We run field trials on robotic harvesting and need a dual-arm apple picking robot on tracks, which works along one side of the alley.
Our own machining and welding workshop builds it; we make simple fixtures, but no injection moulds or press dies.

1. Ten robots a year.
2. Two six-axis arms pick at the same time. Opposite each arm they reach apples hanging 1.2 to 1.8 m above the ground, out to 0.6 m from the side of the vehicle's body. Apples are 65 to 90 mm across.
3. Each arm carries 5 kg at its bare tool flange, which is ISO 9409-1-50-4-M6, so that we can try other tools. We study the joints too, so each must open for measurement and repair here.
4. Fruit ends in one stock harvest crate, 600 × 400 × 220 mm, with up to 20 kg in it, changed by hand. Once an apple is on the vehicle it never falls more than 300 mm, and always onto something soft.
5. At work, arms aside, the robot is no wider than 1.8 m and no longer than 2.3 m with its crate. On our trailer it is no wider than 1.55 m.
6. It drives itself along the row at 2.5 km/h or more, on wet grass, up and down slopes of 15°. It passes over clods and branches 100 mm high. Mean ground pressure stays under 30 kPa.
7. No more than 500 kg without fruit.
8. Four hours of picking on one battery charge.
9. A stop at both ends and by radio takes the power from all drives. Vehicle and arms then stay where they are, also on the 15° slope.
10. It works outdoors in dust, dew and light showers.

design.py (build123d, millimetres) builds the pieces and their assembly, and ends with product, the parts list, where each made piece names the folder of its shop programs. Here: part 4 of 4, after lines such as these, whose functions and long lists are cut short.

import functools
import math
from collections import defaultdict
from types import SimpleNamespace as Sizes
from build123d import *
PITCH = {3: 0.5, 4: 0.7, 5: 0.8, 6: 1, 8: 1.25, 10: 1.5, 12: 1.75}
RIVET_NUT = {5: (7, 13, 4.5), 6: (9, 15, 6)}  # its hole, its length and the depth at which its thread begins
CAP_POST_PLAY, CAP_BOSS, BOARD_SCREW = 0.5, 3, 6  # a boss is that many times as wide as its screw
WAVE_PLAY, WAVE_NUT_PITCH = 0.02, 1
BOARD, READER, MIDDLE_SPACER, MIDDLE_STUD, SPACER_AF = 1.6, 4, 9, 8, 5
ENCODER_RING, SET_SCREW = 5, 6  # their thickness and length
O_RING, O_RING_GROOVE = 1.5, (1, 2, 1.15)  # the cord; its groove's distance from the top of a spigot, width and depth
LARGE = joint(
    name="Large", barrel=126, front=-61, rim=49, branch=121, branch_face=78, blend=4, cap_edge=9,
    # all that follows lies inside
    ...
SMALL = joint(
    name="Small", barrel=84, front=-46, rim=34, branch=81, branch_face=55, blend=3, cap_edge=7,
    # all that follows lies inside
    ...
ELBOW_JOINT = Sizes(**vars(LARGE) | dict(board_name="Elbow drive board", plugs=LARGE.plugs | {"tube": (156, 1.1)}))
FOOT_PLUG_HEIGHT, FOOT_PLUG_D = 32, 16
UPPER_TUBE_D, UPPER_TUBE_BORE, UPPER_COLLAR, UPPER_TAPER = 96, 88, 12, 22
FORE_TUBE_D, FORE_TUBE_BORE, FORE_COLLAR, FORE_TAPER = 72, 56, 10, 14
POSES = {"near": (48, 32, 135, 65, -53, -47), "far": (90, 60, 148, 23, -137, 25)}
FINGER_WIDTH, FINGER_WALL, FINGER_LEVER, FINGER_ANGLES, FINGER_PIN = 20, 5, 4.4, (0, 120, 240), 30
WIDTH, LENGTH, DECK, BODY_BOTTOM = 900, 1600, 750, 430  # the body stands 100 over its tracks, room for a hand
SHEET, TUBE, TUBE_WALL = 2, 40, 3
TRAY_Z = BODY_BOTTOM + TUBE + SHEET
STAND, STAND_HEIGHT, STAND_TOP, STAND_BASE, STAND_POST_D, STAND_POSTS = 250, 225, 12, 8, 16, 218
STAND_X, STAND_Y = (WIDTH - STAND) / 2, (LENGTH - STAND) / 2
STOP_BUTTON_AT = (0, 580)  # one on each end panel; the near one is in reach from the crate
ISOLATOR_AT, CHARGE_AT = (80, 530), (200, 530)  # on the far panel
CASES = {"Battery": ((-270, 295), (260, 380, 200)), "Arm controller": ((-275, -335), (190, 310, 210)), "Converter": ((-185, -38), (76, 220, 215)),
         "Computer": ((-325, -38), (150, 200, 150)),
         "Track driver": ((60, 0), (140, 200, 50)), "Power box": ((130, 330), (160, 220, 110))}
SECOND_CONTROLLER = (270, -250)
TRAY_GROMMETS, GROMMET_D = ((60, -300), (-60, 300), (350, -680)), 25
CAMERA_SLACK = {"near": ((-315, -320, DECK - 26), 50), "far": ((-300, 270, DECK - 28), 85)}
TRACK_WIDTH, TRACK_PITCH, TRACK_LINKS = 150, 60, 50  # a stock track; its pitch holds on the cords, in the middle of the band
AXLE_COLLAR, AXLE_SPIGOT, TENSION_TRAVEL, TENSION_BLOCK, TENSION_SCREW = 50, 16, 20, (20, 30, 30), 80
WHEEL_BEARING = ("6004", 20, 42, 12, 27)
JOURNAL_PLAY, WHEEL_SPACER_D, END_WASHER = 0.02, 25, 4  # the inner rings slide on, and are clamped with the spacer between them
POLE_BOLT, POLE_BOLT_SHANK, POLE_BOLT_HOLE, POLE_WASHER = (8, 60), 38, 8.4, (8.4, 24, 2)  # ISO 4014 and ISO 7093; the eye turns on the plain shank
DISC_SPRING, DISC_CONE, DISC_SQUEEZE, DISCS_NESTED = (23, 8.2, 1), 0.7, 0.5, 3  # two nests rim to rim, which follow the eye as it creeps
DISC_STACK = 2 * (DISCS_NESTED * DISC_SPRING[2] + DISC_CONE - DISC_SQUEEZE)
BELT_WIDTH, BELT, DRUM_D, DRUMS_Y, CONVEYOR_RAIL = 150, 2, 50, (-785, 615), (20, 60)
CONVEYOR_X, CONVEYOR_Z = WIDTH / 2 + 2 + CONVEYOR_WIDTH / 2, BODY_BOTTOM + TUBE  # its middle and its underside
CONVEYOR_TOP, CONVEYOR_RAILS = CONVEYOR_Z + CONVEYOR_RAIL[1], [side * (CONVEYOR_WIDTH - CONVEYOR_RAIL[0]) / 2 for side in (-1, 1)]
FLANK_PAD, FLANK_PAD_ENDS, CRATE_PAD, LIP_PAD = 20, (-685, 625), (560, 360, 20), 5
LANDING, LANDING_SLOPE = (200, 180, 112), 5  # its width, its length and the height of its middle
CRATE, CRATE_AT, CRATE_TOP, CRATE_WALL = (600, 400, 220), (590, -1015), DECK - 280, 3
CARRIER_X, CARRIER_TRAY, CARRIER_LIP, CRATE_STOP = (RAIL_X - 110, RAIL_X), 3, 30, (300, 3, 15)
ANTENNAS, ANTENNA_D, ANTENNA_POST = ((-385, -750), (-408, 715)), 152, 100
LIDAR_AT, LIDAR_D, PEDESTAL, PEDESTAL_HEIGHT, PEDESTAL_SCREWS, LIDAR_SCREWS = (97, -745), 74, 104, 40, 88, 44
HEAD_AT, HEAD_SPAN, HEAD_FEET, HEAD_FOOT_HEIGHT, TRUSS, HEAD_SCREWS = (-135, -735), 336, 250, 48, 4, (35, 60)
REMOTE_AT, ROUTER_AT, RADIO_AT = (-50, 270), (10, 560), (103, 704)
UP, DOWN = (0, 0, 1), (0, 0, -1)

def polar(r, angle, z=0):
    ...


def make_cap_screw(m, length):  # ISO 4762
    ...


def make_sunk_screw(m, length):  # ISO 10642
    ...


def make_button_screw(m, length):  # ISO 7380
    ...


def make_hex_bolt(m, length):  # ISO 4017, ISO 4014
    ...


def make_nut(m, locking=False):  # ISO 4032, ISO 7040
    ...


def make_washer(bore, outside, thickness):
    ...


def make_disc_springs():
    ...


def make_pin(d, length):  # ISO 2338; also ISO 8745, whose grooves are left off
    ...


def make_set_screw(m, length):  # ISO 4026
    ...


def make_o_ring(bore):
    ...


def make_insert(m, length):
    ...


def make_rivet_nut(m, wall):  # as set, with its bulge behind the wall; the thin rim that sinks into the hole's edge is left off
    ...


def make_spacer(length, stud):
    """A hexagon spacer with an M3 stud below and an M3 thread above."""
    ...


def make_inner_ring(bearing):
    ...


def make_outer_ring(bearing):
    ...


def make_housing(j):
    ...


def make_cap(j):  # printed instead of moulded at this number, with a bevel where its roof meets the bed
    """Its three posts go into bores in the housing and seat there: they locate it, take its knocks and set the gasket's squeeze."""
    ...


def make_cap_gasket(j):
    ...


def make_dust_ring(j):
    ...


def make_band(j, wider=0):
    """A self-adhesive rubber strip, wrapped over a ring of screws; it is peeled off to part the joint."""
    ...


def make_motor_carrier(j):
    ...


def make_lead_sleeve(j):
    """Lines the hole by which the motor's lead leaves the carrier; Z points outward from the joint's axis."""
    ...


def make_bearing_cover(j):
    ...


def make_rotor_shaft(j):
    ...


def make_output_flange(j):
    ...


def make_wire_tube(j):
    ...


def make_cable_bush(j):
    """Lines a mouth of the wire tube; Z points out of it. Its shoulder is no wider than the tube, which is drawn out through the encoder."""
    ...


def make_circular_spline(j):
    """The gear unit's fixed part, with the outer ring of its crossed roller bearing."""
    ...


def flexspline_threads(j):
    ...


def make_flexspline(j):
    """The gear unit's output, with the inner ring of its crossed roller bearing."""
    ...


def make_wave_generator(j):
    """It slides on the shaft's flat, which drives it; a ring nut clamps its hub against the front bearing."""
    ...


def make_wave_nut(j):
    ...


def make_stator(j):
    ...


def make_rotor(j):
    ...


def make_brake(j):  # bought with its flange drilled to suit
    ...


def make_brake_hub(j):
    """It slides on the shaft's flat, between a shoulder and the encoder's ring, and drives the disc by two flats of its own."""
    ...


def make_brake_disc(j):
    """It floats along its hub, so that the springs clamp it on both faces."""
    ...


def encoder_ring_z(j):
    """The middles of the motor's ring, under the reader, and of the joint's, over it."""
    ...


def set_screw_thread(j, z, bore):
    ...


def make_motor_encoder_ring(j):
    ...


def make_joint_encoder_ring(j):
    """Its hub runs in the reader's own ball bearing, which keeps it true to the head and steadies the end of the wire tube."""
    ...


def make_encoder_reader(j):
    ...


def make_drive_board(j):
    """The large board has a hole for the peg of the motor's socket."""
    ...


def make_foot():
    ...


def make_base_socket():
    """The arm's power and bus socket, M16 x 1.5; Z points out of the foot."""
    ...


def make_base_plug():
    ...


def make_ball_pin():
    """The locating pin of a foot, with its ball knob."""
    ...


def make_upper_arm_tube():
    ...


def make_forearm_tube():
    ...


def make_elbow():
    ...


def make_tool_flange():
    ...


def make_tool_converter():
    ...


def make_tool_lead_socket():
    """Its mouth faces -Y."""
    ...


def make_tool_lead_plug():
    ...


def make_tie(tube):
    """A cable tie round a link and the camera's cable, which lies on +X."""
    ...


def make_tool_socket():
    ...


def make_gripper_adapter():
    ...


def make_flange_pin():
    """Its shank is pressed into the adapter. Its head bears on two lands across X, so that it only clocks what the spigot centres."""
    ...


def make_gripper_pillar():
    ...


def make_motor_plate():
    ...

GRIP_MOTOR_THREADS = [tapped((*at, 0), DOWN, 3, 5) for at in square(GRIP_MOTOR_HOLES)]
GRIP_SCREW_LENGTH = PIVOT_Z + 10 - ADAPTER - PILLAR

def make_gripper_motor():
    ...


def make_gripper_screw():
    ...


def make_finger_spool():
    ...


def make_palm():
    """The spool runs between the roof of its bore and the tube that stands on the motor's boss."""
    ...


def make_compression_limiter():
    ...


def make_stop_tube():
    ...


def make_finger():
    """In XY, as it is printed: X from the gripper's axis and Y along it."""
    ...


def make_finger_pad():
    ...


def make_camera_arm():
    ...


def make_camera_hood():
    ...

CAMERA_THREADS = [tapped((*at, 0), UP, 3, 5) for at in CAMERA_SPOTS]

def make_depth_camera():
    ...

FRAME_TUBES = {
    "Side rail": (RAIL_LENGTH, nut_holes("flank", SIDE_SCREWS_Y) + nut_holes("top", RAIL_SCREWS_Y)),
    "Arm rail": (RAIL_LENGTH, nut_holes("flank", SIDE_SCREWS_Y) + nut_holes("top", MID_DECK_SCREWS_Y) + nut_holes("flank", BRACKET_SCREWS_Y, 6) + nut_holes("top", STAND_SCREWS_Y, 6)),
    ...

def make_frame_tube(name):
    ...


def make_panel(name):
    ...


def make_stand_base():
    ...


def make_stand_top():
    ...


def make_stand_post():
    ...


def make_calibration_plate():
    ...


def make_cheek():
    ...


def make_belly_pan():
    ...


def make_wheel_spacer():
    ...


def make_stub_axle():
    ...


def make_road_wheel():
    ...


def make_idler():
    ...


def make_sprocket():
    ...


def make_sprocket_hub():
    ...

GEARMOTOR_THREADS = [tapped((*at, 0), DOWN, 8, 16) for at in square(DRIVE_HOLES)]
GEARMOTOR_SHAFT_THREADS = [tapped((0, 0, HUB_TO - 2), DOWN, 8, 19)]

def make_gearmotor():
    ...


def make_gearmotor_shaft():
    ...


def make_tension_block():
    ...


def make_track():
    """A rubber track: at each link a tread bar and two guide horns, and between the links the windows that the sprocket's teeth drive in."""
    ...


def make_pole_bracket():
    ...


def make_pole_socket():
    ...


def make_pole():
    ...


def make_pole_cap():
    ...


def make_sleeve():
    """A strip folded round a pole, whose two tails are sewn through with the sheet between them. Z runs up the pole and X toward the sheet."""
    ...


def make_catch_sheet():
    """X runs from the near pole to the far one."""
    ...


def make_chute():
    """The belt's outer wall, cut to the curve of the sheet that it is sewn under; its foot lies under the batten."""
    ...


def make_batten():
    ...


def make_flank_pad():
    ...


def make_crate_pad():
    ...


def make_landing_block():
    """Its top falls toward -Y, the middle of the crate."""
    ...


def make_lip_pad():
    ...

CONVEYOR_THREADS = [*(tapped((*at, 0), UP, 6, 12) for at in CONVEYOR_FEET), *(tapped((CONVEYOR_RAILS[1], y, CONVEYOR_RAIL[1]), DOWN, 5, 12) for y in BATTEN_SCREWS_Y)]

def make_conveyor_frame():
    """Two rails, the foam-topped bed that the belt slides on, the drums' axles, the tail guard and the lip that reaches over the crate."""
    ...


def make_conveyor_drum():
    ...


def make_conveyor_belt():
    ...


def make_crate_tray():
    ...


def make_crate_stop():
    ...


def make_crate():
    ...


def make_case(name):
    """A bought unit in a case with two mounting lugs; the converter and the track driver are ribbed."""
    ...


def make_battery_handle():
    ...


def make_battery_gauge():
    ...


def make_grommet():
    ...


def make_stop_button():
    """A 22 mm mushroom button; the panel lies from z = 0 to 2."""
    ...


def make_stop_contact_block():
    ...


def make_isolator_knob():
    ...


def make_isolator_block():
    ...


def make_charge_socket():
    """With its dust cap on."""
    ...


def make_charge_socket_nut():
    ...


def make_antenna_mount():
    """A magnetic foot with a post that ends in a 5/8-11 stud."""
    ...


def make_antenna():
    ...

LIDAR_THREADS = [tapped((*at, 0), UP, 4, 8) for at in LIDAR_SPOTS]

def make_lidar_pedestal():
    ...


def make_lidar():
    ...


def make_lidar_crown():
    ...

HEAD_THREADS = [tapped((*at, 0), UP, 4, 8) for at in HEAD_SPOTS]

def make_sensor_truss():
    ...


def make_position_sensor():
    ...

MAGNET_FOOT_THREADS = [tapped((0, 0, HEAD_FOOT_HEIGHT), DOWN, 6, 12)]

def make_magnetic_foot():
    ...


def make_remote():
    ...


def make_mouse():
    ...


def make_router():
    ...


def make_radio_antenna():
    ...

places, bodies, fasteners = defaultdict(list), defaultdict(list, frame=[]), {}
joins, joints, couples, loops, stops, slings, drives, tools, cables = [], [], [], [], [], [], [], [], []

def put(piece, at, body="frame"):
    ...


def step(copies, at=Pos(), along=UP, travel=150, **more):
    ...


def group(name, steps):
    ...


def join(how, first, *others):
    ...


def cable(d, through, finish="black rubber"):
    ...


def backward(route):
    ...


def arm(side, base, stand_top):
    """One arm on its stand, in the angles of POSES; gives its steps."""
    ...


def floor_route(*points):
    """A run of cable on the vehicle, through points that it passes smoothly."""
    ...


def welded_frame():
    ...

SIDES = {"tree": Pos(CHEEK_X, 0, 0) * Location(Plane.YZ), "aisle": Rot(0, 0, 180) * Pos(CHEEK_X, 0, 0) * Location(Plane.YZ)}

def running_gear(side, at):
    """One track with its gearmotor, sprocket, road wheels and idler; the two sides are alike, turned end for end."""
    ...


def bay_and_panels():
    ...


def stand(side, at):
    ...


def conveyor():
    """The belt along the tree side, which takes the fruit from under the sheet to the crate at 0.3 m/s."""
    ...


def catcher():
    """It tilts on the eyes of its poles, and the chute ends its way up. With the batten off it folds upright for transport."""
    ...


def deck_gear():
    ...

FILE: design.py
def lay_out():
    """Puts every copy in its place, and gives the order of assembly."""
    tray, frame = welded_frame()
    motors, wheels, track_drives = zip(*(running_gear(side, at) for side, at in SIDES.items()))
    order = [group("chassis", [*frame, *wheels[0], *wheels[1], *track_drives[0], *track_drives[1]]), step("@chassis", travel=50), *bay_and_panels()]
    arms, tops = {}, {}
    for side, y in (("far", STAND_Y), ("near", -STAND_Y)):
        tops[side], steps = stand(side, Pos(STAND_X, y, DECK))
        order += steps
    order += deck_gear() + conveyor() + catcher()
    for side, y in (("near", -STAND_Y), ("far", STAND_Y)):
        arms[side] = arm(side, Pos(STAND_X, y, DECK + STAND_HEIGHT), tops[side])
        order += arms[side].steps
    crate, liner = (put(piece, Pos(*CRATE_AT, CRATE_TOP - CRATE[2] + z)) for piece, z in (("Crate", 0), ("Crate pad", CRATE_WALL)))
    join("rests", crate, tray)
    join("rests", liner, crate)
    landing = put("Landing block", Pos(CONVEYOR_X, CRATE_AT[1] + (CRATE_PAD[1] - LANDING[1]) / 2, CRATE_TOP - CRATE[2] + CRATE_WALL + CRATE_PAD[2]))
    join("glue", landing, liner)
    wire_vehicle(arms, motors)
    return order + [group("crate", [step(crate), step(liner, travel=CRATE[2]), step(landing, travel=CRATE[2])]), {"put": ["@crate"], "path": [[0, 0, CRATE_STOP[2] + 1], [700, 0, 0]]}]


def wire_vehicle(arms, motors):
    def port(name, x, y, at=None):
        """A socket on top of a case, and the cable that stands up from it."""
        middle, (_, _, height) = at or CASES[name][0], CASES[name][1]
        return [["frame", [middle[0] + x, middle[1] + y, TRAY_Z + height], [0, 0, -1]]]

    def lead(d, start, points, end, finish="black rubber"):
        cable(d, start + floor_route(start[-1][1], *points, end[0][1])[1:-1] + end, finish)

    def flank(name, x, y, z, along, at=None):
        """A socket in a case's side; along is the way into it."""
        middle, (width, length, _) = at or CASES[name][0], CASES[name][1]
        return [["frame", [middle[0] + (x or -along[0] * width / 2), middle[1] + (y or -along[1] * (length / 2 - 2)), TRAY_Z + z], list(along)]]

    def slack(side):
        """The loose turn, which begins and ends toward the computer and passes under itself."""
        middle, r = CAMERA_SLACK[side]
        return [Vector(middle) + Vector(polar(r, math.copysign(45, -middle[1]) * k, 4 - k)) for k in range(9)]

    east, west, north, south = (1, 0, 0), (-1, 0, 0), (0, 1, 0), (0, -1, 0)
    leaving = lambda point, along: [["frame", list(point), list(along)]]
    on_deck = DECK + 5
    lead(9, arms["near"].plug, [(350, -862, 950), (290, -815, 845), (180, -680, 790), (60, -590, on_deck + 2), (-90, -545, on_deck + 8), (-175, -470, on_deck + 5), (-205, -420, 722)], port("Arm controller", 70, -70))
    lead(9, arms["far"].plug, [(345, 488, 950), (270, 490, 840), (150, 470, on_deck + 14), (20, 445, on_deck + 3), (-110, 440, on_deck + 6), (-185, 430, 740), (-170, 380, 692), (-60, 280, 660), (180, 60, 620), (270, -20, 600)], flank("Arm controller", 0, 0, 128, south, SECOND_CONTROLLER))
    lead(5, arms["near"].outside, [(255, -600, 1090), (185, -660, 990), (160, -660, 870), (125, -625, on_deck + 22), (20, -540, on_deck + 3), (-120, -460, on_deck + 2), (-230, -375, 736), *slack("near"), (-275, -265, 718), (-300, -160, 710)], port("Computer", 20, -60))
    lead(5, arms["far"].outside, [(200, 715, 1090), (175, 680, 980), (165, 600, 840), (120, 480, on_deck + 4), (-20, 425, on_deck + 9), (-130, 410, on_deck + 4), (-200, 350, 734), *slack("far"), (-238, 195, 712), (-300, 120, 705)], port("Computer", 20, 70))
    lead(5, leaving((ANTENNAS[0][0] + 22, ANTENNAS[0][1], DECK + ANTENNA_POST + 6), (1, 0, -0.6)), [(-300, -790, 800), (-160, -790, on_deck + 3), (-70, -770, on_deck + 2), (-55, -690, on_deck + 6), (-30, -670, 800)], leaving((HEAD_AT[0] + 66, HEAD_AT[1] + 70, DECK + HEAD_FOOT_HEIGHT + TRUSS + 15), west))
    lead(5, leaving((ANTENNAS[1][0] + 22, ANTENNAS[1][1], DECK + ANTENNA_POST + 6), (1, 0, -0.6)), [(-350, 690, 790), (-380, 560, on_deck), (-385, 490, on_deck), (-385, 380, 700), (-385, 120, 692)], port("Computer", -50, 70))
    lead(5, leaving((HEAD_AT[0] - 66, HEAD_AT[1] + 70, DECK + HEAD_FOOT_HEIGHT + TRUSS + 15), west), [(-245, -620, 790), (-270, -520, on_deck + 4), (-330, -380, 710), (-350, -180, 696)], port("Computer", -20, -70))
    lead(6, leaving((LIDAR_AT[0], LIDAR_AT[1] + LIDAR_D / 2 - 1, DECK + PEDESTAL_HEIGHT + 12), north), [(70, -640, on_deck + 10), (-60, -570, on_deck + 12), (-200, -520, on_deck + 4), (-370, -400, 725), (-385, -180, 700)], port("Computer", -50, -70))
    lead(5, leaving((ROUTER_AT[0] - 60, ROUTER_AT[1], DECK + 12), west), [(-140, 545, on_deck), (-230, 490, on_deck), (-290, 380, 710), (-330, 130, 698)], port("Computer", -15, 70), "white plastic")
    lead(3, leaving((RADIO_AT[0] - 24, RADIO_AT[1], DECK + 6), west), [(-20, 690, on_deck - 3), (-200, 600, on_deck - 3), (-260, 490, on_deck - 3), (-240, 420, 700), (-100, 380, 690), (60, 370, 660)], port("Power box", -30, 40))
    behind = lambda at, deep, aside=0: leaving((aside - at[0], LENGTH / 2 - SHEET - deep, at[1]), south)  # the back of something in the far panel
    lead(10, backward(flank("Battery", 0, 20, 150, west)), [(-50, 315, 595)], flank("Power box", 0, -15, 80, east))
    lead(10, backward(flank("Battery", 0, 60, 150, west)), [(-84, 425, 605), (-76, 600, 540)], backward(behind(ISOLATOR_AT, 50, -12)), "red rubber")
    lead(10, behind(ISOLATOR_AT, 50, 12), [(10, 600, 520)], flank("Power box", -60, 0, 40, south), "red rubber")
    lead(8, behind(CHARGE_AT, 30), [(-205, 620, 515)], flank("Battery", 60, 0, 50, south))
    lead(8, backward(flank("Power box", 40, 0, 50, north)), [(190, 120, 520), (215, 0, 520)], flank("Arm controller", -50, 0, 50, south, SECOND_CONTROLLER), "red rubber")
    lead(8, backward(flank("Power box", -50, 0, 90, north)), [(30, 140, 570), (-70, -60, 570), (-100, -250, 570)], flank("Arm controller", 0, 30, 98, west), "red rubber")
    for x, colour in ((80, "red"), (96, "black")):  # 16 mm2 each
        lead(9, backward(flank("Power box", x - 130, 0, 28, north)), [(x, 160, 500)], flank("Track driver", x - 60, 0, 28, south), f"{colour} rubber")
    for x in (110, 120):  # from the safety relay: both channels of safe torque off, and the supply of the track brakes
        lead(5, backward(flank("Power box", x - 130, 0, 28, north)), [(x, 160, 500)], flank("Track driver", x - 60, 0, 28, south), "yellow plastic")
    lead(4, backward(flank("Power box", 60, 0, 90, north)), [(205, 120, 562), (240, 0, 560)], flank("Arm controller", -20, 0, 85, south, SECOND_CONTROLLER), "yellow plastic")
    lead(4, backward(flank("Power box", -25, 0, 70, north)), [(60, 130, 545), (-50, -70, 545), (-90, -290, 545)], flank("Arm controller", 0, -10, 73, west), "yellow plastic")
    lead(6, backward(flank("Power box", 0, -80, 50, east)), [(-30, 190, 525), (-80, 70, 525)], flank("Converter", 0, 60, 53, west), "red rubber")
    lead(5, backward(flank("Converter", 0, 40, 190, east)), [(-252, 2, 652)], port("Computer", 60, 40), "red rubber")
    lead(5, backward(port("Computer", 55, -85)), [(-262, -140, 675), (-250, -175, 710), (-240, -205, 705)], port("Arm controller", 35, 115), "white plastic")
    lead(5, backward(port("Computer", 45, 90)), [(-260, 70, 680), (-190, 88, 696), (-60, 60, 660), (150, -30, 640)], flank("Arm controller", -70, 0, 160, south, SECOND_CONTROLLER), "white plastic")
    lead(4, backward(port("Computer", 30, 90)), [(-270, 75, 690), (-190, 95, 702), (-50, 40, 620), (20, 20, 570)], port("Track driver", -38, 0), "white plastic")
    lead(4, behind(STOP_BUTTON_AT, 42), [(30, 660, 578), (130, 540, 550)], flank("Power box", 10, 0, 70, south), "yellow plastic")
    lead(4, leaving((STOP_BUTTON_AT[0], SHEET + 42 - LENGTH / 2, STOP_BUTTON_AT[1]), north), [(30, -640, 550), (125, -480, 484), (150, -200, 480), (150, 100, 480)], flank("Power box", 20, 0, 18, north), "yellow plastic")
    (near_x, near_y), (far_x, far_y), belt_grommet = TRAY_GROMMETS
    down = lambda x, y: [["frame", [x, y, TRAY_Z + 20], [0, 0, -1]], ["frame", [x, y, TRAY_Z - 30], [0, 0, -1]]]
    cable(10, backward(flank("Track driver", 1, 0, 30, north)) + floor_route((60, -150, 510), (60, -220, 540), (60, -290, 555))[1:2] + down(near_x, near_y) + floor_route((60, -330, 400), (-45, -450, 295), (-70, -560, 242))[1:2] + backward(motors[0]))
    cable(10, backward(flank("Track driver", -45, 0, 30, south)) + floor_route((15, 150, 510), (-20, 220, 540), (-55, 290, 555))[1:2] + down(far_x, far_y) + floor_route((-60, 330, 400), (45, 450, 295), (70, 560, 242))[1:2] + backward(motors[1]))
    drum_at = (CONVEYOR_X + CONVEYOR_RAILS[0], DRUMS_Y[0] + 45, CONVEYOR_Z)
    drum = leaving(drum_at, DOWN) + floor_route(drum_at, (456, -736, 420), (405, -710, 400), (350, -680, 425))[1:3]
    lead(6, drum + backward(down(*belt_grommet)), [(365, -620, 520), (392, -500, 488), (392, -200, 480), (392, 100, 480), (320, 290, 495)], flank("Power box", 0, -20, 30, west))
    spare = [(Pos(190, -725, DECK + 11.5) * Rot(0, -12, 0) * Pos(polar(34, 45 * k - 180, 5.2 * k / 8))).position for k in range(15)]  # the end of a network lead, coiled on the deck for a laptop
    cable(5, floor_route(*spare, (160, -680, on_deck + 15), (100, -610, on_deck + 18), (-40, -505, on_deck), (-190, -400, on_deck), (-262, -250, 705), (-285, -140, 690))[:-1] + port("Computer", 35, -80), "white plastic")
    coil = lambda centre, r, turns, rise: floor_route(*((Pos(*centre) * Pos(polar(r, 60 * k, rise * k / 6))).position for k in range(6 * turns + 1)))
    lead(5, backward(port("Computer", 52, -30)), [p for _, p, _ in coil((-328, -45, TRAY_Z + 178), 50, 3, 6)], port("Computer", 62, 8), "green plastic")


ORANGE, BLUE, BLACK_PAINT, PALE, GREEN = "#f68a28 paint", "#2f70d2 paint", "#22232a paint", "#d9dde8 plastic", "#3f7658 plastic"
ALUMINIUM, CASTING, STEEL, STRONG_STEEL, SHEET_ALUMINIUM = "aluminium 6061-T6", "aluminium A356", "mild steel S235", "structural steel S355", "aluminium 5052-H32"


def made(name, material, finish, folder=None, **more):
    return {name: {"folder": (folder or name).lower().replace(" ", "_"), "material": material, "finish": finish, **more}}


def thread_list(holes):
    return [{"male": False, "d": h["tap"], "pitch": PITCH[h["tap"]], "from": list(h["at"]), "to": list(Vector(h["at"]) + Vector(h["along"]) * h["tap_depth"])} for h in holes]


def thread(male, d, pitch, low, high):
    return {"male": male, "d": d, "pitch": pitch, "from": [0, 0, low], "to": [0, 0, high]}


def bought(name, what, finish=None, grams=None, threads=None, **more):
    given = {"finish": finish, "grams": grams, "threads": threads, **more}
    return {name: {"bought": what, **{key: value for key, value in given.items() if value}}}


def spacer(name, length, stud):
    return bought(name, f"hexagon spacer M3 x {length}, stud {stud}", "zinc steel", 0.15 * length, [thread(True, 3, 0.5, 0, -stud), thread(False, 3, 0.5, length, length - 6)], material="steel")


def rivet_nut(kind, m, wall):
    _, length, plain = RIVET_NUT[m]
    return bought(f"{kind} rivet nut M{m}", f"rivet nut M{m} x {length}, knurled, for a {wall} mm wall", "zinc steel", 0.4 * m, [thread(False, m, PITCH[m], -plain, -length)], material="steel", set=True)


def module_pieces(j):
    n, g = j.name, j.grams
    gear = f"strain wave reducer size {j.gear_size}, {j.ratio}:1, hollow, with crossed roller bearing and lip seal"
    motor = f"frameless brushless motor {j.stator} x {j.stack[1] - j.stack[0]}, 48 V {j.watts} W"
    brake = f"power-off brake {j.brake_torque} N m, 48 V 10 W, with floating disc"
    encoder, (fast_z, slow_z) = f"absolute magnetic encoder {j.encoder_ring} with its own bearing and a second head for the motor, 3.3 V", encoder_ring_z(j)
    return {
        **made(f"{n} housing", CASTING, ORANGE), **made(f"{n} cap", "ASA", BLACK_PAINT), **made(f"{n} cap gasket", "foam", "black foam"), **made(f"{n} dust ring", "felt", "black felt"),
        **made(f"{n} motor carrier", ALUMINIUM, "aluminium"), **made(f"{n} bearing cover", ALUMINIUM, "aluminium"), **made(f"{n} output flange", "aluminium 7075-T6", "aluminium"),
        **made(f"{n} rotor shaft", "alloy steel 42CrMo4", "blackened steel"), **made(f"{n} wire tube", ALUMINIUM, "aluminium"), **made(f"{n} drive board", "FR4", "green"),
        **made(f"{n} band", "rubber EPDM", "#f69440 rubber"),
        **bought(f"{n} circular spline", gear, "steel", g["fixed"]), **bought(f"{n} wave generator", gear, "steel", g["wave"]),
        **bought(f"{n} flexspline", gear, "steel", g["output"], thread_list(flexspline_threads(j))),
        **bought(f"{n} stator", motor, "copper", g["stator"]), **bought(f"{n} rotor", motor, "steel", g["rotor"]),
        **bought(f"{n} brake", brake, "blackened steel", g["brake"]), **bought(f"{n} brake disc", brake, "steel", g["disc"]), **bought(f"{n} brake hub", brake, "steel", g["hub"]),
        **bought(f"{n} motor encoder ring", f"absolute magnetic encoder ring {j.encoder_ring}", "aluminium", g["ring"], thread_list(set_screw_thread(j, fast_z, j.shaft_end))),
        **bought(f"{n} joint encoder ring", encoder, "aluminium", g["ring"], thread_list(set_screw_thread(j, slow_z, j.tube[0]))), **bought(f"{n} encoder reader", encoder, "black plastic", g["reader"]),
        **bought(f"{n} gear dowel", "ISO2338 {}x{}".format(*j.gear_pin)), **bought(f"{n} O-ring", f"ORING {j.socket - 2 * O_RING:g}x{O_RING}", "black rubber", material="rubber NBR"),
        **bought(f"{n} seam dowel", "ISO2338 {}x{}".format(*j.seam_pin), "stainless steel"),
        **bought(f"{n} cable bush", f"nylon shoulder bush for a {j.tube[0] - 2 * j.tube[1]:g} mm bore", "black plastic", 0.3, material="PA6"),
        **bought(f"{n} lead sleeve", "rubber sleeve bush {} x {}".format(*j.sleeve), "black rubber", 0.1, material="rubber"),
        **bought(f"{n} rotor bearing inner ring", f"BEARING {j.bearing[0]}"), **bought(f"{n} rotor bearing outer ring", f"BEARING {j.bearing[0]}"),
        **spacer(f"{n} brake spacer", j.lower_spacer, j.lower_stud),
        **bought(f"{n} wave nut", f"slotted ring nut M{j.shaft_end} x {WAVE_NUT_PITCH}, {j.wave_nut[0]} x {j.wave_nut[1]}, with thread lock", "blackened steel", g["nut"],
                 [thread(False, j.shaft_end, WAVE_NUT_PITCH, 0, j.wave_nut[1])], material="steel")}


def pieces():
    gearmotor, grip_motor, stop = "planetary servo gearmotor 48 V 750 W, 40:1, with power-off brake 2.4 N m and encoder", "stepper motor NEMA 17, 24 V 1.5 A, with encoder, driver and M6 lead screw", "emergency stop button 22 mm, two channels"
    lidar, isolator, charge = "360 degree lidar, 12 V 7 W", "battery isolator 22 mm, 60 V 150 A", "charge socket 22 mm, 60 V 20 A, with dust cap"
    belt = f"fruit belt conveyor {DRUMS_Y[1] - DRUMS_Y[0]} x {BELT_WIDTH} with foam bed, and drum motor 48 V 35 W with its driver"
    connector = "keyed wire-to-wire connector with latch, Micro-Fit 3.0, 8 ways of 5.5 A"
    battery = "lithium iron phosphate battery 48 V 60 Ah with 125 A fuse, protection, thermistor and fused charge port"
    listed = [
        *(made(name, STEEL, BLUE) for name in [*FRAME_TUBES, "Belly pan", "Cheek", "Tension block", "Crate tray", "Crate stop", "Service panel", "Near panel", "Far panel", "Aisle panel", "Tree panel", "Near deck", "Far deck", "Middle deck"]),
        made("Equipment tray", STEEL, "#30323a paint"), made("Stand base", ALUMINIUM, "#8f9cc8 paint"), made("Stand top", ALUMINIUM, "#5a7fc4 paint"), made("Stand post", "stainless steel 303", "stainless steel"),
        made("Calibration plate", SHEET_ALUMINIUM, "white paint"), made("Sensor truss", SHEET_ALUMINIUM, "#dfe4f0 paint"), made("Lidar pedestal", "ASA", "#e4dfdc plastic"),
        made("Stub axle", "steel C45", "zinc steel"), made("Wheel spacer", "steel C45", "zinc steel"), made("Road wheel", ALUMINIUM, "aluminium"), made("Idler", ALUMINIUM, "aluminium"), made("Sprocket", STRONG_STEEL, BLACK_PAINT), made("Sprocket hub", STRONG_STEEL, BLACK_PAINT),
        made("Pole bracket", STRONG_STEEL, "white paint"), made("Pole socket", "ASA", "white plastic"), made("Pole", ALUMINIUM, "aluminium"), made("Batten", ALUMINIUM, "aluminium"),
        made("Catch sheet", "fabric", GREEN), made("Sleeve", "fabric", GREEN), made("Chute", "fabric", GREEN), made("Flank pad", "foam", "#24382f foam"), made("Crate pad", "foam", "black foam"),
        made("Landing block", "foam", "black foam"), made("Lip pad", "foam", "#2a86e8 foam"),
        bought("Conveyor frame", belt, "aluminium", 5200, thread_list(CONVEYOR_THREADS)), bought("Conveyor drum", belt, "steel", 1600), bought("Conveyor roller", belt, "steel", 450),
        bought("Conveyor belt", belt, "#2c6a3c rubber", 1000, material="rubber"),
        module_pieces(LARGE), module_pieces(SMALL), spacer("Encoder spacer", MIDDLE_SPACER, MIDDLE_STUD), made(ELBOW_JOINT.board_name, "FR4", "green"),
        made("Foot", ALUMINIUM, BLACK_PAINT), made("Upper arm tube", ALUMINIUM, ORANGE), made("Forearm tube", ALUMINIUM, ORANGE), made("Elbow", CASTING, ORANGE), made("Tool flange", ALUMINIUM, "black anodised aluminium"),
        made("Foot band", "rubber EPDM", "#3a2a2e rubber", "Large band"), made("Flange band", "rubber EPDM", "black rubber", "Small band"), made("Upper arm band", "rubber EPDM", "#3a2e38 rubber"),
        made("Forearm band", "rubber EPDM", "#f69440 rubber"), made("Wrist band", "rubber EPDM", "#f4ac84 rubber", "Forearm band"),
        made("Gripper adapter", ALUMINIUM, "aluminium"), made("Gripper pillar", ALUMINIUM, "aluminium"), made("Motor plate", ALUMINIUM, "aluminium"), made("Finger spool", "brass C360", "brass"),
        made("Stop tube", ALUMINIUM, "aluminium"), made("Palm", "PETG", PALE), made("Finger", "PETG", "#dcc4c0 plastic"), made("Finger pad", "foam", "#d4a09c foam"),
        made("Camera arm", "ASA", PALE), made("Camera hood", "ASA", PALE),
        bought("Gripper motor", grip_motor, "black paint", 330, thread_list(GRIP_MOTOR_THREADS)), bought("Gripper screw", grip_motor, "steel", 60, [thread(True, 6, 1, 4, GRIP_SCREW_LENGTH)]),
        bought("Depth camera", "stereo depth camera, USB 5 V 2 W", "aluminium", 72, thread_list(CAMERA_THREADS)), bought("Insert", "INSERT M4x8"),
        bought("Compression limiter", "headed compression limiter for M4, 6 x 5, knurled", "brass", 0.8, material="brass C360"),
        bought("Flange pin", "diamond locating pin 6 x 14", "steel", 2.5, material="steel"), bought("Guide pin", "ISO2338 4x50"), bought("Finger pin", "grooved pin ISO 8745 4 x 30", "stainless steel", 3, material="stainless steel 303"), bought("Foot pin", "ISO2338 6x24"), bought("Ball pin", "locating pin 6 x 26 with ball knob", "#3a1c26 plastic", 18),
        bought("Forearm tie", "cable tie 4.8 x 300", "white plastic", 1.5, material="PA6"), bought("Upper arm tie", "cable tie 4.8 x 370", "white plastic", 2, material="PA6"),
        bought("Base socket", "keyed panel socket M16, 48 V 30 A with CAN", "nickel", 30, [thread(True, FOOT_PLUG_D, 1.5, 0, -10), thread(True, 22, 1, 3, 16)]), bought("Base plug", "keyed cable plug with coupling nut, 48 V 30 A with CAN", "#d8d4e0 plastic", 70, [thread(False, 22, 1, 4, 16)]),
        bought("Tool socket", "tool socket M8, 8 pins, 24 V, with its plug", "nickel", 8, [thread(True, 8, 1, 0, -7)]),
        bought("Tool converter", "potted DC converter 48 V to 24 V, 30 W, with leads and overload protection", "black plastic", 18),
        bought("Tool lead socket", connector, "black plastic", 2, material="PA6"), bought("Tool lead plug", connector, "black plastic", 2, material="PA6"),
        rivet_nut("Frame", 5, TUBE_WALL), rivet_nut("Frame", 6, TUBE_WALL), rivet_nut("Panel", 5, SHEET),
        bought("Gearmotor", gearmotor, "black paint", 9500, thread_list(GEARMOTOR_THREADS)), bought("Gearmotor shaft", gearmotor, "steel", 1700, thread_list(GEARMOTOR_SHAFT_THREADS)),
        bought("Rubber track", f"rubber track belt {TRACK_WIDTH} x {TRACK_PITCH} x {TRACK_LINKS}", "black rubber", 11000, material="rubber"),
        bought("Wheel bearing inner ring", f"BEARING {WHEEL_BEARING[0]}"), bought("Wheel bearing outer ring", f"BEARING {WHEEL_BEARING[0]}"),
        bought("Axle washer", "large washer ISO 7093 M12", "zinc steel", 22), bought("Wheel washer", "shaft end washer 9 x 26 x 4", "zinc steel", 15), bought("Hub washer", "shaft end washer 9 x 40 x 4", "zinc steel", 37),
        bought("Tension nut", "ISO4032 M10"), bought("Pole nut", f"ISO7040 M{POLE_BOLT[0]}", "stainless steel"), bought("Pole cap", "tube end cap 25", "white plastic", 10, material="TPE"),
        bought("Pole bolt", "hexagon bolt ISO 4014 M{} x {}, A2-70".format(*POLE_BOLT), "stainless steel", 29, [thread(True, POLE_BOLT[0], PITCH[POLE_BOLT[0]], -POLE_BOLT_SHANK, -POLE_BOLT[1])], material="stainless steel 304"),
        bought("Pole washer", f"large washer ISO 7093 M{POLE_BOLT[0]}, A2", "stainless steel", 6, material="stainless steel 304"),
        bought("Disc spring stack", "{} disc springs {} x {} x {}, stainless, {} high when free".format(2 * DISCS_NESTED, *DISC_SPRING, round(DISC_STACK + 2 * DISC_SQUEEZE, 1)), "stainless steel", 17, material="stainless spring steel 301"),
        bought("Crate", "harvest crate 600 x 400 x 220", "#2a86e8 plastic", 1900, material="HDPE"), bought("Grommet", "cable grommet 25", "black rubber", 3, material="rubber"),
        bought("Battery", battery, "#5a2028 paint", 26000), bought("Battery handle", battery, "#e6d8e0 plastic", 50), bought("Battery gauge", battery, "#8fa6c8 plastic", 10),
        bought("Arm controller", "arm controller 48 V 15 A, 30 A peak, with brake resistor, safe stop relay, CAN and Ethernet", "#3c3c52 paint", 7000),
        bought("Converter", "DC converter 48 V to 12 V, 360 W", "aluminium", 2600), bought("Computer", "fanless vision computer 12 V 60 W with GNSS receiver", "black paint", 3200),
        bought("Track driver", "two-axis servo driver 48 V 2 x 50 A peak, with two-channel safe torque off and brake outputs on a supply input of their own", "black anodised aluminium", 1200),
        bought("Power box", "power box with branch fuses, two monitored contactors in series, safety relay with contact extension and radio stop receiver", "grey plastic", 3400),
        bought("Stop button", stop, "red plastic", 30, [thread(True, 22, 1, 0, -10)]), bought("Stop contact block", stop + ", contact block", "black plastic", 30, [thread(False, 22, 1, -8, 0)]),
        bought("Isolator knob", isolator, "red plastic", 40, [thread(True, 22, 1, 0, -10)]), bought("Isolator block", isolator + ", switch block", "black plastic", 140, [thread(False, 22, 1, -8, 0)]),
        bought("Charge socket", charge, "black plastic", 35, [thread(True, 22, 1, 0, -12)]), bought("Charge socket nut", charge + ", nut", "nickel", 8, [thread(False, 22, 1, -5, 0)]),
        bought("Antenna mount", "antenna mount on a pot magnet, 5/8-11 stud", "stainless steel", 450, [thread(True, 15.88, 2.309, ANTENNA_POST, ANTENNA_POST + 14)]), bought("GNSS antenna", "GNSS survey antenna", "white plastic", 400, [thread(False, 15.88, 2.309, 0, 17)]),
        bought("Lidar", lidar, "black plastic", 170, thread_list(LIDAR_THREADS)), bought("Lidar crown", lidar, "#c4bcc0 paint", 130),
        bought("Position sensor", "visual-inertial RTK position sensor, 12 V 8 W", "#c6d4f0 paint", 420, thread_list(HEAD_THREADS)), bought("Magnetic foot", "rubber-coated pot magnet 78 with M6 post", "#4a4654 rubber", 210, thread_list(MAGNET_FOOT_THREADS)),
        bought("Radio remote", "radio remote control with screen and stop button", "#2c3046 plastic", 900), bought("Router", "wireless router on a magnet base, 12 V", "#3c3848 plastic", 350), bought("Radio antenna", "whip antenna on a magnet base", "black plastic", 90),
        bought("Mouse", "wireless mouse for the computer", "#e2e0ec plastic", 80), fasteners]
    return {name: entry for kinds in listed for name, entry in kinds.items()}


OPEN, SHUT = -1200, 200  # degrees of a gripper's motor


def pose(side, *angles):
    return {f"{side} J{k}": angle for k, angle in enumerate(angles, 1)}


def fingers(angle):
    return {f"{side} grip motor": angle for side in POSES}


def copies(piece, shape):
    return [at * shape for at in places[piece]]


if __name__ == "__main__":
    order = lay_out()
    assembly = Compound(children=[
        *copies("Side rail", make_frame_tube("Side rail")),  # Side rail
        *copies("Arm rail", make_frame_tube("Arm rail")),  # Arm rail
        *copies("Top end beam", make_frame_tube("Top end beam")),  # Top end beam
        *copies("Bottom end beam", make_frame_tube("Bottom end beam")),  # Bottom end beam
        *copies("Cross beam", make_frame_tube("Cross beam")),  # Cross beam
        *copies("Floor beam", make_frame_tube("Floor beam")),  # Floor beam
        *copies("Corner post", make_frame_tube("Corner post")),  # Corner post
        *copies("Stand stringer", make_frame_tube("Stand stringer")),  # Stand stringer
        *copies("Hatch stringer", make_frame_tube("Hatch stringer")),  # Hatch stringer
        *copies("Crate hanger", make_frame_tube("Crate hanger")),  # Crate hanger
        *copies("Crate arm", make_frame_tube("Crate arm")),  # Crate arm
        *copies("Conveyor arm", make_frame_tube("Conveyor arm")),  # Conveyor arm
        *copies("Belly pan", make_belly_pan()),  # Belly pan
        *copies("Cheek", make_cheek()),  # Cheek
        *copies("Tension block", make_tension_block()),  # Tension block
        *copies("Crate tray", make_crate_tray()),  # Crate tray
        *copies("Crate stop", make_crate_stop()),  # Crate stop
        *copies("Service panel", make_panel("Service panel")),  # Service panel
        *copies("Near panel", make_panel("Near panel")),  # Near panel
        *copies("Far panel", make_panel("Far panel")),  # Far panel
        *copies("Aisle panel", make_panel("Aisle panel")),  # Aisle panel
        *copies("Tree panel", make_panel("Tree panel")),  # Tree panel
        *copies("Near deck", make_panel("Near deck")),  # Near deck
        *copies("Far deck", make_panel("Far deck")),  # Far deck
        *copies("Middle deck", make_panel("Middle deck")),  # Middle deck
        *copies("Equipment tray", make_panel("Equipment tray")),  # Equipment tray
        *copies("Stand base", make_stand_base()),  # Stand base
        *copies("Stand top", make_stand_top()),  # Stand top
        *copies("Stand post", make_stand_post()),  # Stand post
        *copies("Calibration plate", make_calibration_plate()),  # Calibration plate
        *copies("Sensor truss", make_sensor_truss()),  # Sensor truss
        *copies("Lidar pedestal", make_lidar_pedestal()),  # Lidar pedestal
        *copies("Stub axle", make_stub_axle()),  # Stub axle
        *copies("Wheel spacer", make_wheel_spacer()),  # Wheel spacer
        *copies("Road wheel", make_road_wheel()),  # Road wheel
        *copies("Idler", make_idler()),  # Idler
        *copies("Sprocket", make_sprocket()),  # Sprocket
        *copies("Sprocket hub", make_sprocket_hub()),  # Sprocket hub
        *copies("Pole bracket", make_pole_bracket()),  # Pole bracket
        *copies("Pole socket", make_pole_socket()),  # Pole socket
        *copies("Pole", make_pole()),  # Pole
        *copies("Batten", make_batten()),  # Batten
        *copies("Catch sheet", make_catch_sheet()),  # Catch sheet
        *copies("Chute", make_chute()),  # Chute
        *copies("Sleeve", make_sleeve()),  # Sleeve
        *copies("Flank pad", make_flank_pad()),  # Flank pad
        *copies("Crate pad", make_crate_pad()),  # Crate pad
        *copies("Landing block", make_landing_block()),  # Landing block
        *copies("Lip pad", make_lip_pad()),  # Lip pad
        *copies("Conveyor frame", make_conveyor_frame()),  # Conveyor frame
        *copies("Conveyor drum", make_conveyor_drum()),  # Conveyor drum
        *copies("Conveyor roller", make_conveyor_drum()),  # Conveyor roller
        *copies("Conveyor belt", make_conveyor_belt()),  # Conveyor belt
        *copies("Large housing", make_housing(LARGE)),  # Large housing
        *copies("Large cap", make_cap(LARGE)),  # Large cap
        *copies("Large cap gasket", make_cap_gasket(LARGE)),  # Large cap gasket
        *copies("Large dust ring", make_dust_ring(LARGE)),  # Large dust ring
        *copies("Large motor carrier", make_motor_carrier(LARGE)),  # Large motor carrier
        *copies("Large bearing cover", make_bearing_cover(LARGE)),  # Large bearing cover
        *copies("Large output flange", make_output_flange(LARGE)),  # Large output flange
        *copies("Large rotor shaft", make_rotor_shaft(LARGE)),  # Large rotor shaft
        *copies("Large wire tube", make_wire_tube(LARGE)),  # Large wire tube
        *copies("Large drive board", make_drive_board(LARGE)),  # Large drive board
        *copies("Elbow drive board", make_drive_board(ELBOW_JOINT)),  # Elbow drive board
        *copies("Large band", make_band(LARGE)),  # Large band
        *copies("Large circular spline", make_circular_spline(LARGE)),  # Large circular spline
        *copies("Large wave generator", make_wave_generator(LARGE)),  # Large wave generator
        *copies("Large flexspline", make_flexspline(LARGE)),  # Large flexspline
        *copies("Large stator", make_stator(LARGE)),  # Large stator
        *copies("Large rotor", make_rotor(LARGE)),  # Large rotor
        *copies("Large brake", make_brake(LARGE)),  # Large brake
        *copies("Large brake disc", make_brake_disc(LARGE)),  # Large brake disc
        *copies("Large brake hub", make_brake_hub(LARGE)),  # Large brake hub
        *copies("Large motor encoder ring", make_motor_encoder_ring(LARGE)),  # Large motor encoder ring
        *copies("Large joint encoder ring", make_joint_encoder_ring(LARGE)),  # Large joint encoder ring
        *copies("Large encoder reader", make_encoder_reader(LARGE)),  # Large encoder reader
        *copies("Large cable bush", make_cable_bush(LARGE)),  # Large cable bush
        *copies("Large lead sleeve", make_lead_sleeve(LARGE)),  # Large lead sleeve
        *copies("Large rotor bearing inner ring", make_inner_ring(LARGE.bearing)),  # Large rotor bearing inner ring
        *copies("Large rotor bearing outer ring", make_outer_ring(LARGE.bearing)),  # Large rotor bearing outer ring
        *copies("Large brake spacer", make_spacer(LARGE.lower_spacer, LARGE.lower_stud)),  # Large brake spacer
        *copies("Large wave nut", make_wave_nut(LARGE)),  # Large wave nut
        *copies("Large gear dowel", make_pin(*LARGE.gear_pin)),  # Large gear dowel
        *copies("Large seam dowel", make_pin(*LARGE.seam_pin)),  # Large seam dowel

        *copies("Large O-ring", make_o_ring(LARGE.socket - 2 * O_RING)),  # Large O-ring
        *copies("Small housing", make_housing(SMALL)),  # Small housing
        *copies("Small cap", make_cap(SMALL)),  # Small cap
        *copies("Small cap gasket", make_cap_gasket(SMALL)),  # Small cap gasket
        *copies("Small dust ring", make_dust_ring(SMALL)),  # Small dust ring
        *copies("Small motor carrier", make_motor_carrier(SMALL)),  # Small motor carrier
        *copies("Small bearing cover", make_bearing_cover(SMALL)),  # Small bearing cover
        *copies("Small output flange", make_output_flange(SMALL)),  # Small output flange
        *copies("Small rotor shaft", make_rotor_shaft(SMALL)),  # Small rotor shaft
        *copies("Small wire tube", make_wire_tube(SMALL)),  # Small wire tube
        *copies("Small drive board", make_drive_board(SMALL)),  # Small drive board
        *copies("Small band", make_band(SMALL)),  # Small band
        *copies("Small circular spline", make_circular_spline(SMALL)),  # Small circular spline
        *copies("Small wave generator", make_wave_generator(SMALL)),  # Small wave generator
        *copies("Small flexspline", make_flexspline(SMALL)),  # Small flexspline
        *copies("Small stator", make_stator(SMALL)),  # Small stator
        *copies("Small rotor", make_rotor(SMALL)),  # Small rotor
        *copies("Small brake", make_brake(SMALL)),  # Small brake
        *copies("Small brake disc", make_brake_disc(SMALL)),  # Small brake disc
        *copies("Small brake hub", make_brake_hub(SMALL)),  # Small brake hub
        *copies("Small motor encoder ring", make_motor_encoder_ring(SMALL)),  # Small motor encoder ring
        *copies("Small joint encoder ring", make_joint_encoder_ring(SMALL)),  # Small joint encoder ring
        *copies("Small encoder reader", make_encoder_reader(SMALL)),  # Small encoder reader
        *copies("Small cable bush", make_cable_bush(SMALL)),  # Small cable bush
        *copies("Small lead sleeve", make_lead_sleeve(SMALL)),  # Small lead sleeve
        *copies("Small rotor bearing inner ring", make_inner_ring(SMALL.bearing)),  # Small rotor bearing inner ring
        *copies("Small rotor bearing outer ring", make_outer_ring(SMALL.bearing)),  # Small rotor bearing outer ring
        *copies("Small brake spacer", make_spacer(SMALL.lower_spacer, SMALL.lower_stud)),  # Small brake spacer
        *copies("Small wave nut", make_wave_nut(SMALL)),  # Small wave nut
        *copies("Small gear dowel", make_pin(*SMALL.gear_pin)),  # Small gear dowel
        *copies("Small seam dowel", make_pin(*SMALL.seam_pin)),  # Small seam dowel
        *copies("Small O-ring", make_o_ring(SMALL.socket - 2 * O_RING)),  # Small O-ring
        *copies("Encoder spacer", make_spacer(MIDDLE_SPACER, MIDDLE_STUD)),  # Encoder spacer
        *copies("Foot", make_foot()),  # Foot
        *copies("Upper arm tube", make_upper_arm_tube()),  # Upper arm tube
        *copies("Forearm tube", make_forearm_tube()),  # Forearm tube
        *copies("Elbow", make_elbow()),  # Elbow
        *copies("Tool flange", make_tool_flange()),  # Tool flange
        *copies("Foot band", make_band(LARGE)),  # Foot band
        *copies("Flange band", make_band(SMALL)),  # Flange band
        *copies("Upper arm band", make_band(LARGE, UPPER_COLLAR)),  # Upper arm band
        *copies("Forearm band", make_band(SMALL, FORE_COLLAR)),  # Forearm band
        *copies("Wrist band", make_band(SMALL, FORE_COLLAR)),  # Wrist band
        *copies("Gripper adapter", make_gripper_adapter()),  # Gripper adapter
        *copies("Gripper pillar", make_gripper_pillar()),  # Gripper pillar
        *copies("Motor plate", make_motor_plate()),  # Motor plate
        *copies("Finger spool", make_finger_spool()),  # Finger spool
        *copies("Stop tube", make_stop_tube()),  # Stop tube
        *copies("Palm", make_palm()),  # Palm
        *copies("Finger", make_finger()),  # Finger
        *copies("Finger pad", make_finger_pad()),  # Finger pad
        *copies("Camera arm", make_camera_arm()),  # Camera arm
        *copies("Camera hood", make_camera_hood()),  # Camera hood
        *copies("Gripper motor", make_gripper_motor()),  # Gripper motor
        *copies("Gripper screw", make_gripper_screw()),  # Gripper screw
        *copies("Depth camera", make_depth_camera()),  # Depth camera
        *copies("Insert", make_insert(4, 8)),  # Insert
        *copies("Compression limiter", make_compression_limiter()),  # Compression limiter
        *copies("Flange pin", make_flange_pin()),  # Flange pin
        *copies("Guide pin", make_pin(4, 50)),  # Guide pin
        *copies("Finger pin", make_pin(4, FINGER_PIN)),  # Finger pin
        *copies("Foot pin", make_pin(6, 24)),  # Foot pin
        *copies("Ball pin", make_ball_pin()),  # Ball pin
        *copies("Forearm tie", make_tie(FORE_TUBE_D)),  # Forearm tie
        *copies("Upper arm tie", make_tie(UPPER_TUBE_D)),  # Upper arm tie
        *copies("Base socket", make_base_socket()),  # Base socket
        *copies("Base plug", make_base_plug()),  # Base plug
        *copies("Tool socket", make_tool_socket()),  # Tool socket
        *copies("Tool converter", make_tool_converter()),  # Tool converter
        *copies("Tool lead socket", make_tool_lead_socket()),  # Tool lead socket
        *copies("Tool lead plug", make_tool_lead_plug()),  # Tool lead plug
        *copies("Frame rivet nut M5", make_rivet_nut(5, TUBE_WALL)),  # Frame rivet nut M5
        *copies("Frame rivet nut M6", make_rivet_nut(6, TUBE_WALL)),  # Frame rivet nut M6
        *copies("Panel rivet nut M5", make_rivet_nut(5, SHEET)),  # Panel rivet nut M5
        *copies("Gearmotor", make_gearmotor()),  # Gearmotor
        *copies("Gearmotor shaft", make_gearmotor_shaft()),  # Gearmotor shaft
        *copies("Rubber track", make_track()),  # Rubber track
        *copies("Wheel bearing inner ring", make_inner_ring(WHEEL_BEARING)),  # Wheel bearing inner ring
        *copies("Wheel bearing outer ring", make_outer_ring(WHEEL_BEARING)),  # Wheel bearing outer ring
        *copies("Axle washer", make_washer(13, 37, 3)),  # Axle washer
        *copies("Wheel washer", make_washer(9, 26, END_WASHER)),  # Wheel washer
        *copies("Hub washer", make_washer(9, 40, END_WASHER)),  # Hub washer
        *copies("Tension nut", make_nut(10)),  # Tension nut
        *copies("Pole bolt", make_hex_bolt(*POLE_BOLT)),  # Pole bolt
        *copies("Pole washer", make_washer(*POLE_WASHER)),  # Pole washer
        *copies("Disc spring stack", make_disc_springs()),  # Disc spring stack
        *copies("Pole nut", make_nut(POLE_BOLT[0], locking=True)),  # Pole nut
        *copies("Pole cap", make_pole_cap()),  # Pole cap
        *copies("Crate", make_crate()),  # Crate
        *copies("Grommet", make_grommet()),  # Grommet
        *copies("Battery", make_case("Battery")),  # Battery
        *copies("Battery handle", make_battery_handle()),  # Battery handle
        *copies("Battery gauge", make_battery_gauge()),  # Battery gauge
        *copies("Arm controller", make_case("Arm controller")),  # Arm controller
        *copies("Converter", make_case("Converter")),  # Converter
        *copies("Computer", make_case("Computer")),  # Computer
        *copies("Track driver", make_case("Track driver")),  # Track driver
        *copies("Power box", make_case("Power box")),  # Power box
        *copies("Stop button", make_stop_button()),  # Stop button
        *copies("Stop contact block", make_stop_contact_block()),  # Stop contact block
        *copies("Isolator knob", make_isolator_knob()),  # Isolator knob
        *copies("Isolator block", make_isolator_block()),  # Isolator block
        *copies("Charge socket", make_charge_socket()),  # Charge socket
        *copies("Charge socket nut", make_charge_socket_nut()),  # Charge socket nut
        *copies("Antenna mount", make_antenna_mount()),  # Antenna mount
        *copies("GNSS antenna", make_antenna()),  # GNSS antenna
        *copies("Lidar", make_lidar()),  # Lidar
        *copies("Lidar crown", make_lidar_crown()),  # Lidar crown
        *copies("Position sensor", make_position_sensor()),  # Position sensor
        *copies("Magnetic foot", make_magnetic_foot()),  # Magnetic foot
        *copies("Radio remote", make_remote()),  # Radio remote
        *copies("Mouse", make_mouse()),  # Mouse
        *copies("Router", make_router()),  # Router
        *copies("Radio antenna", make_radio_antenna()),  # Radio antenna
        *copies("Cap screw M8x20, thread lock", make_cap_screw(8, 20)),  # Cap screw M8x20, thread lock
        *copies("Hexagon bolt M12x30, thread lock", make_hex_bolt(12, 30)),  # Hexagon bolt M12x30, thread lock
        *copies("Hexagon bolt M10x80", make_hex_bolt(10, TENSION_SCREW)),  # Hexagon bolt M10x80
        *copies("Button screw M5x12, thread lock", make_button_screw(5, 12)),  # Button screw M5x12, thread lock
        *copies("Button screw M5x16, thread lock", make_button_screw(5, 16)),  # Button screw M5x16, thread lock
        *copies("Countersunk screw M8x20", make_sunk_screw(8, 20)),  # Countersunk screw M8x20
        *copies("Cap screw M6x25", make_cap_screw(6, 25)),  # Cap screw M6x25
        *copies("Cap screw M8x25", make_cap_screw(8, 25)),  # Cap screw M8x25
        *copies("Countersunk screw M4x12", make_sunk_screw(4, 12)),  # Countersunk screw M4x12
        *copies("Cap screw M5x20", make_cap_screw(5, 20)),  # Cap screw M5x20
        *copies("Cap screw M4x10", make_cap_screw(4, 10)),  # Cap screw M4x10
        *copies("Button screw M6x12, thread lock", make_button_screw(6, 12)),  # Button screw M6x12, thread lock
        *copies("Button screw M6x20, thread lock", make_button_screw(6, 20)),  # Button screw M6x20, thread lock
        *copies("Cap screw M3x14", make_cap_screw(3, 14)),  # Cap screw M3x14
        *copies("Cap screw M4x20", make_cap_screw(4, 20)),  # Cap screw M4x20
        *copies("Cap screw M5x16", make_cap_screw(5, 16)),  # Cap screw M5x16
        *copies("Cap screw M3x40, sealed head, nylon lock patch", make_cap_screw(3, 40)),  # Cap screw M3x40, sealed head, nylon lock patch
        *copies("Cap screw M4x50, sealed head, nylon lock patch", make_cap_screw(4, 50)),  # Cap screw M4x50, sealed head, nylon lock patch
        *copies("Cap screw M3x6", make_cap_screw(3, BOARD_SCREW)),  # Cap screw M3x6
        *copies("Set screw M3x6", make_set_screw(3, SET_SCREW)),  # Set screw M3x6
        *copies("Cap screw M3x12", make_cap_screw(3, 12)),  # Cap screw M3x12
        *copies("Cap screw M3x16", make_cap_screw(3, 16)),  # Cap screw M3x16
        *copies("Cap screw M4x12", make_cap_screw(4, 12)),  # Cap screw M4x12
        *copies("Countersunk screw M4x10", make_sunk_screw(4, 10)),  # Countersunk screw M4x10
        *copies("Cap screw M3x8", make_cap_screw(3, 8)),  # Cap screw M3x8
        *copies("Countersunk screw M4x16", make_sunk_screw(4, 16)),  # Countersunk screw M4x16
        *copies("Cap screw M6x16", make_cap_screw(6, 16)),  # Cap screw M6x16
        *copies("Countersunk screw M3x10", make_sunk_screw(3, 10)),  # Countersunk screw M3x10
        *copies("Countersunk screw M8x30", make_sunk_screw(8, 30)),  # Countersunk screw M8x30
        *copies("Countersunk screw M5x12", make_sunk_screw(5, 12)),  # Countersunk screw M5x12
    ])

    # Supply rails
    #   48 V, 125 A: battery with its fuse -> isolator in the far panel -> power box, which fuses each branch. The charge socket goes to the battery's own port.
    #     Behind two contactors in series: two arm controllers (15 A each, 2.5 mm2), the track driver (80 A, two cores of 16 mm2) and the belt's drum motor (3 A). Ahead of them: the converter (10 A).
    #   48 V, 15 A and 30 A for a second: each arm controller -> base plug -> the six drive boards, from board to board through the hollow joints -> tool converter.
    #     As far as the elbow two cores of 2.5 mm2 on XT30 plugs (15 A, 30 A peak); from there two flat pairs of 0.5 mm2 on two 5.5 A contacts a pole, behind a 10 A fuse at the elbow board's outlet.
    #     The controller shares this current out among the joints, and its brake resistor takes what they feed back.
    #   48 V RUN, 2 A, and CAN: the yellow flat lead beside the bus. RUN alone feeds each board's logic, gate drivers and brake.
    #   24 V, 1.25 A: tool converter -> tool socket -> gripper motor. The converter's 48 V and the tool socket's CAN pair come through the connector in the tool flange.
    #   48 V, 1 A: power box -> two contacts of the safety relay in series -> brake supply input of the track driver -> both track brakes
    #   12 V, 30 A: converter -> computer, which feeds lidar, position sensor and router; 5 V over USB from the computer to each depth camera
    # Each joint: motor from its board's bridge (large: 14 A peak, six cores of 0.75 mm2, two from each end of the winding, each in a 7 A contact of its own; small: 4 A, three of 0.5 mm2, in a six-way plug that fits no bus socket),
    #   brake by the black flat pair from the board's brake switch, both absolute encoders by the grey ribbon to the board's controller. Gripper motor: its own driver, on the tool socket.
    # Each gearmotor: motor, brake and encoder by one hybrid cable from the track driver.
    # A wrist joint's bus lead is threaded through its wire tube, given its plugs at both ends and tested on the bench. All other plugs pass the tubes and windows.
    #   The tool flange parts at its own connector, and each other seam at a plug under the next cap.
    # Stop loop: the mushroom buttons at both ends and the radio stop -> two channels of the safety relay in the power box. It drops both contactors, and doesn't reset if one has welded.
    #   By a yellow lead to each arm controller it opens RUN; by two to the track driver it opens both channels of safe torque off and the track brakes' supply.
    product = {
        "name": "Dual-arm apple picking robot on tracks",
        "yearly": 10,
        "pieces": pieces(),
        "bodies": dict(bodies), "joins": joins, "joints": joints, "stops": stops, "slings": slings, "loops": loops, "couples": couples, "drives": drives, "tools": tools, "cables": cables,
        "order": order,
        "show": [
            {"move": {**pose("near", -26, -24, -6, -51, -18, 0), **pose("far", -47, 49, -24, 90, -83, 0), **fingers(OPEN)}, "seconds": 1.3},
            {"move": {**pose("near", 0, 0, 0, 0, 0, 0), **pose("far", -38, 65, -38, 91, -73, 0)}, "seconds": 0.8},
            {"move": fingers(SHUT), "seconds": 0.6},
            {"move": {"near J6": 45, "far J6": -90}, "seconds": 0.6},
            {"move": {**pose("near", 55, 23, -1, 7, 39, 0), **pose("far", -53, 45, -10, 43, -68, 0)}, "seconds": 1.3},
            {"move": fingers(OPEN), "seconds": 0.6},
            {"move": {**pose("near", 0, 0, 0, 0, 0, 0), "belt drum": 720, "tree sprocket": -360, "aisle sprocket": -360}, "seconds": 1.2}],
        "carries": [{"on": ["Crate-1"], "newtons": 200}],
        "spec": {"grams": 375000,
                 "volts": 48, "watts": 700, "run_hours": 4, "use": "outdoor vehicle"},
    }
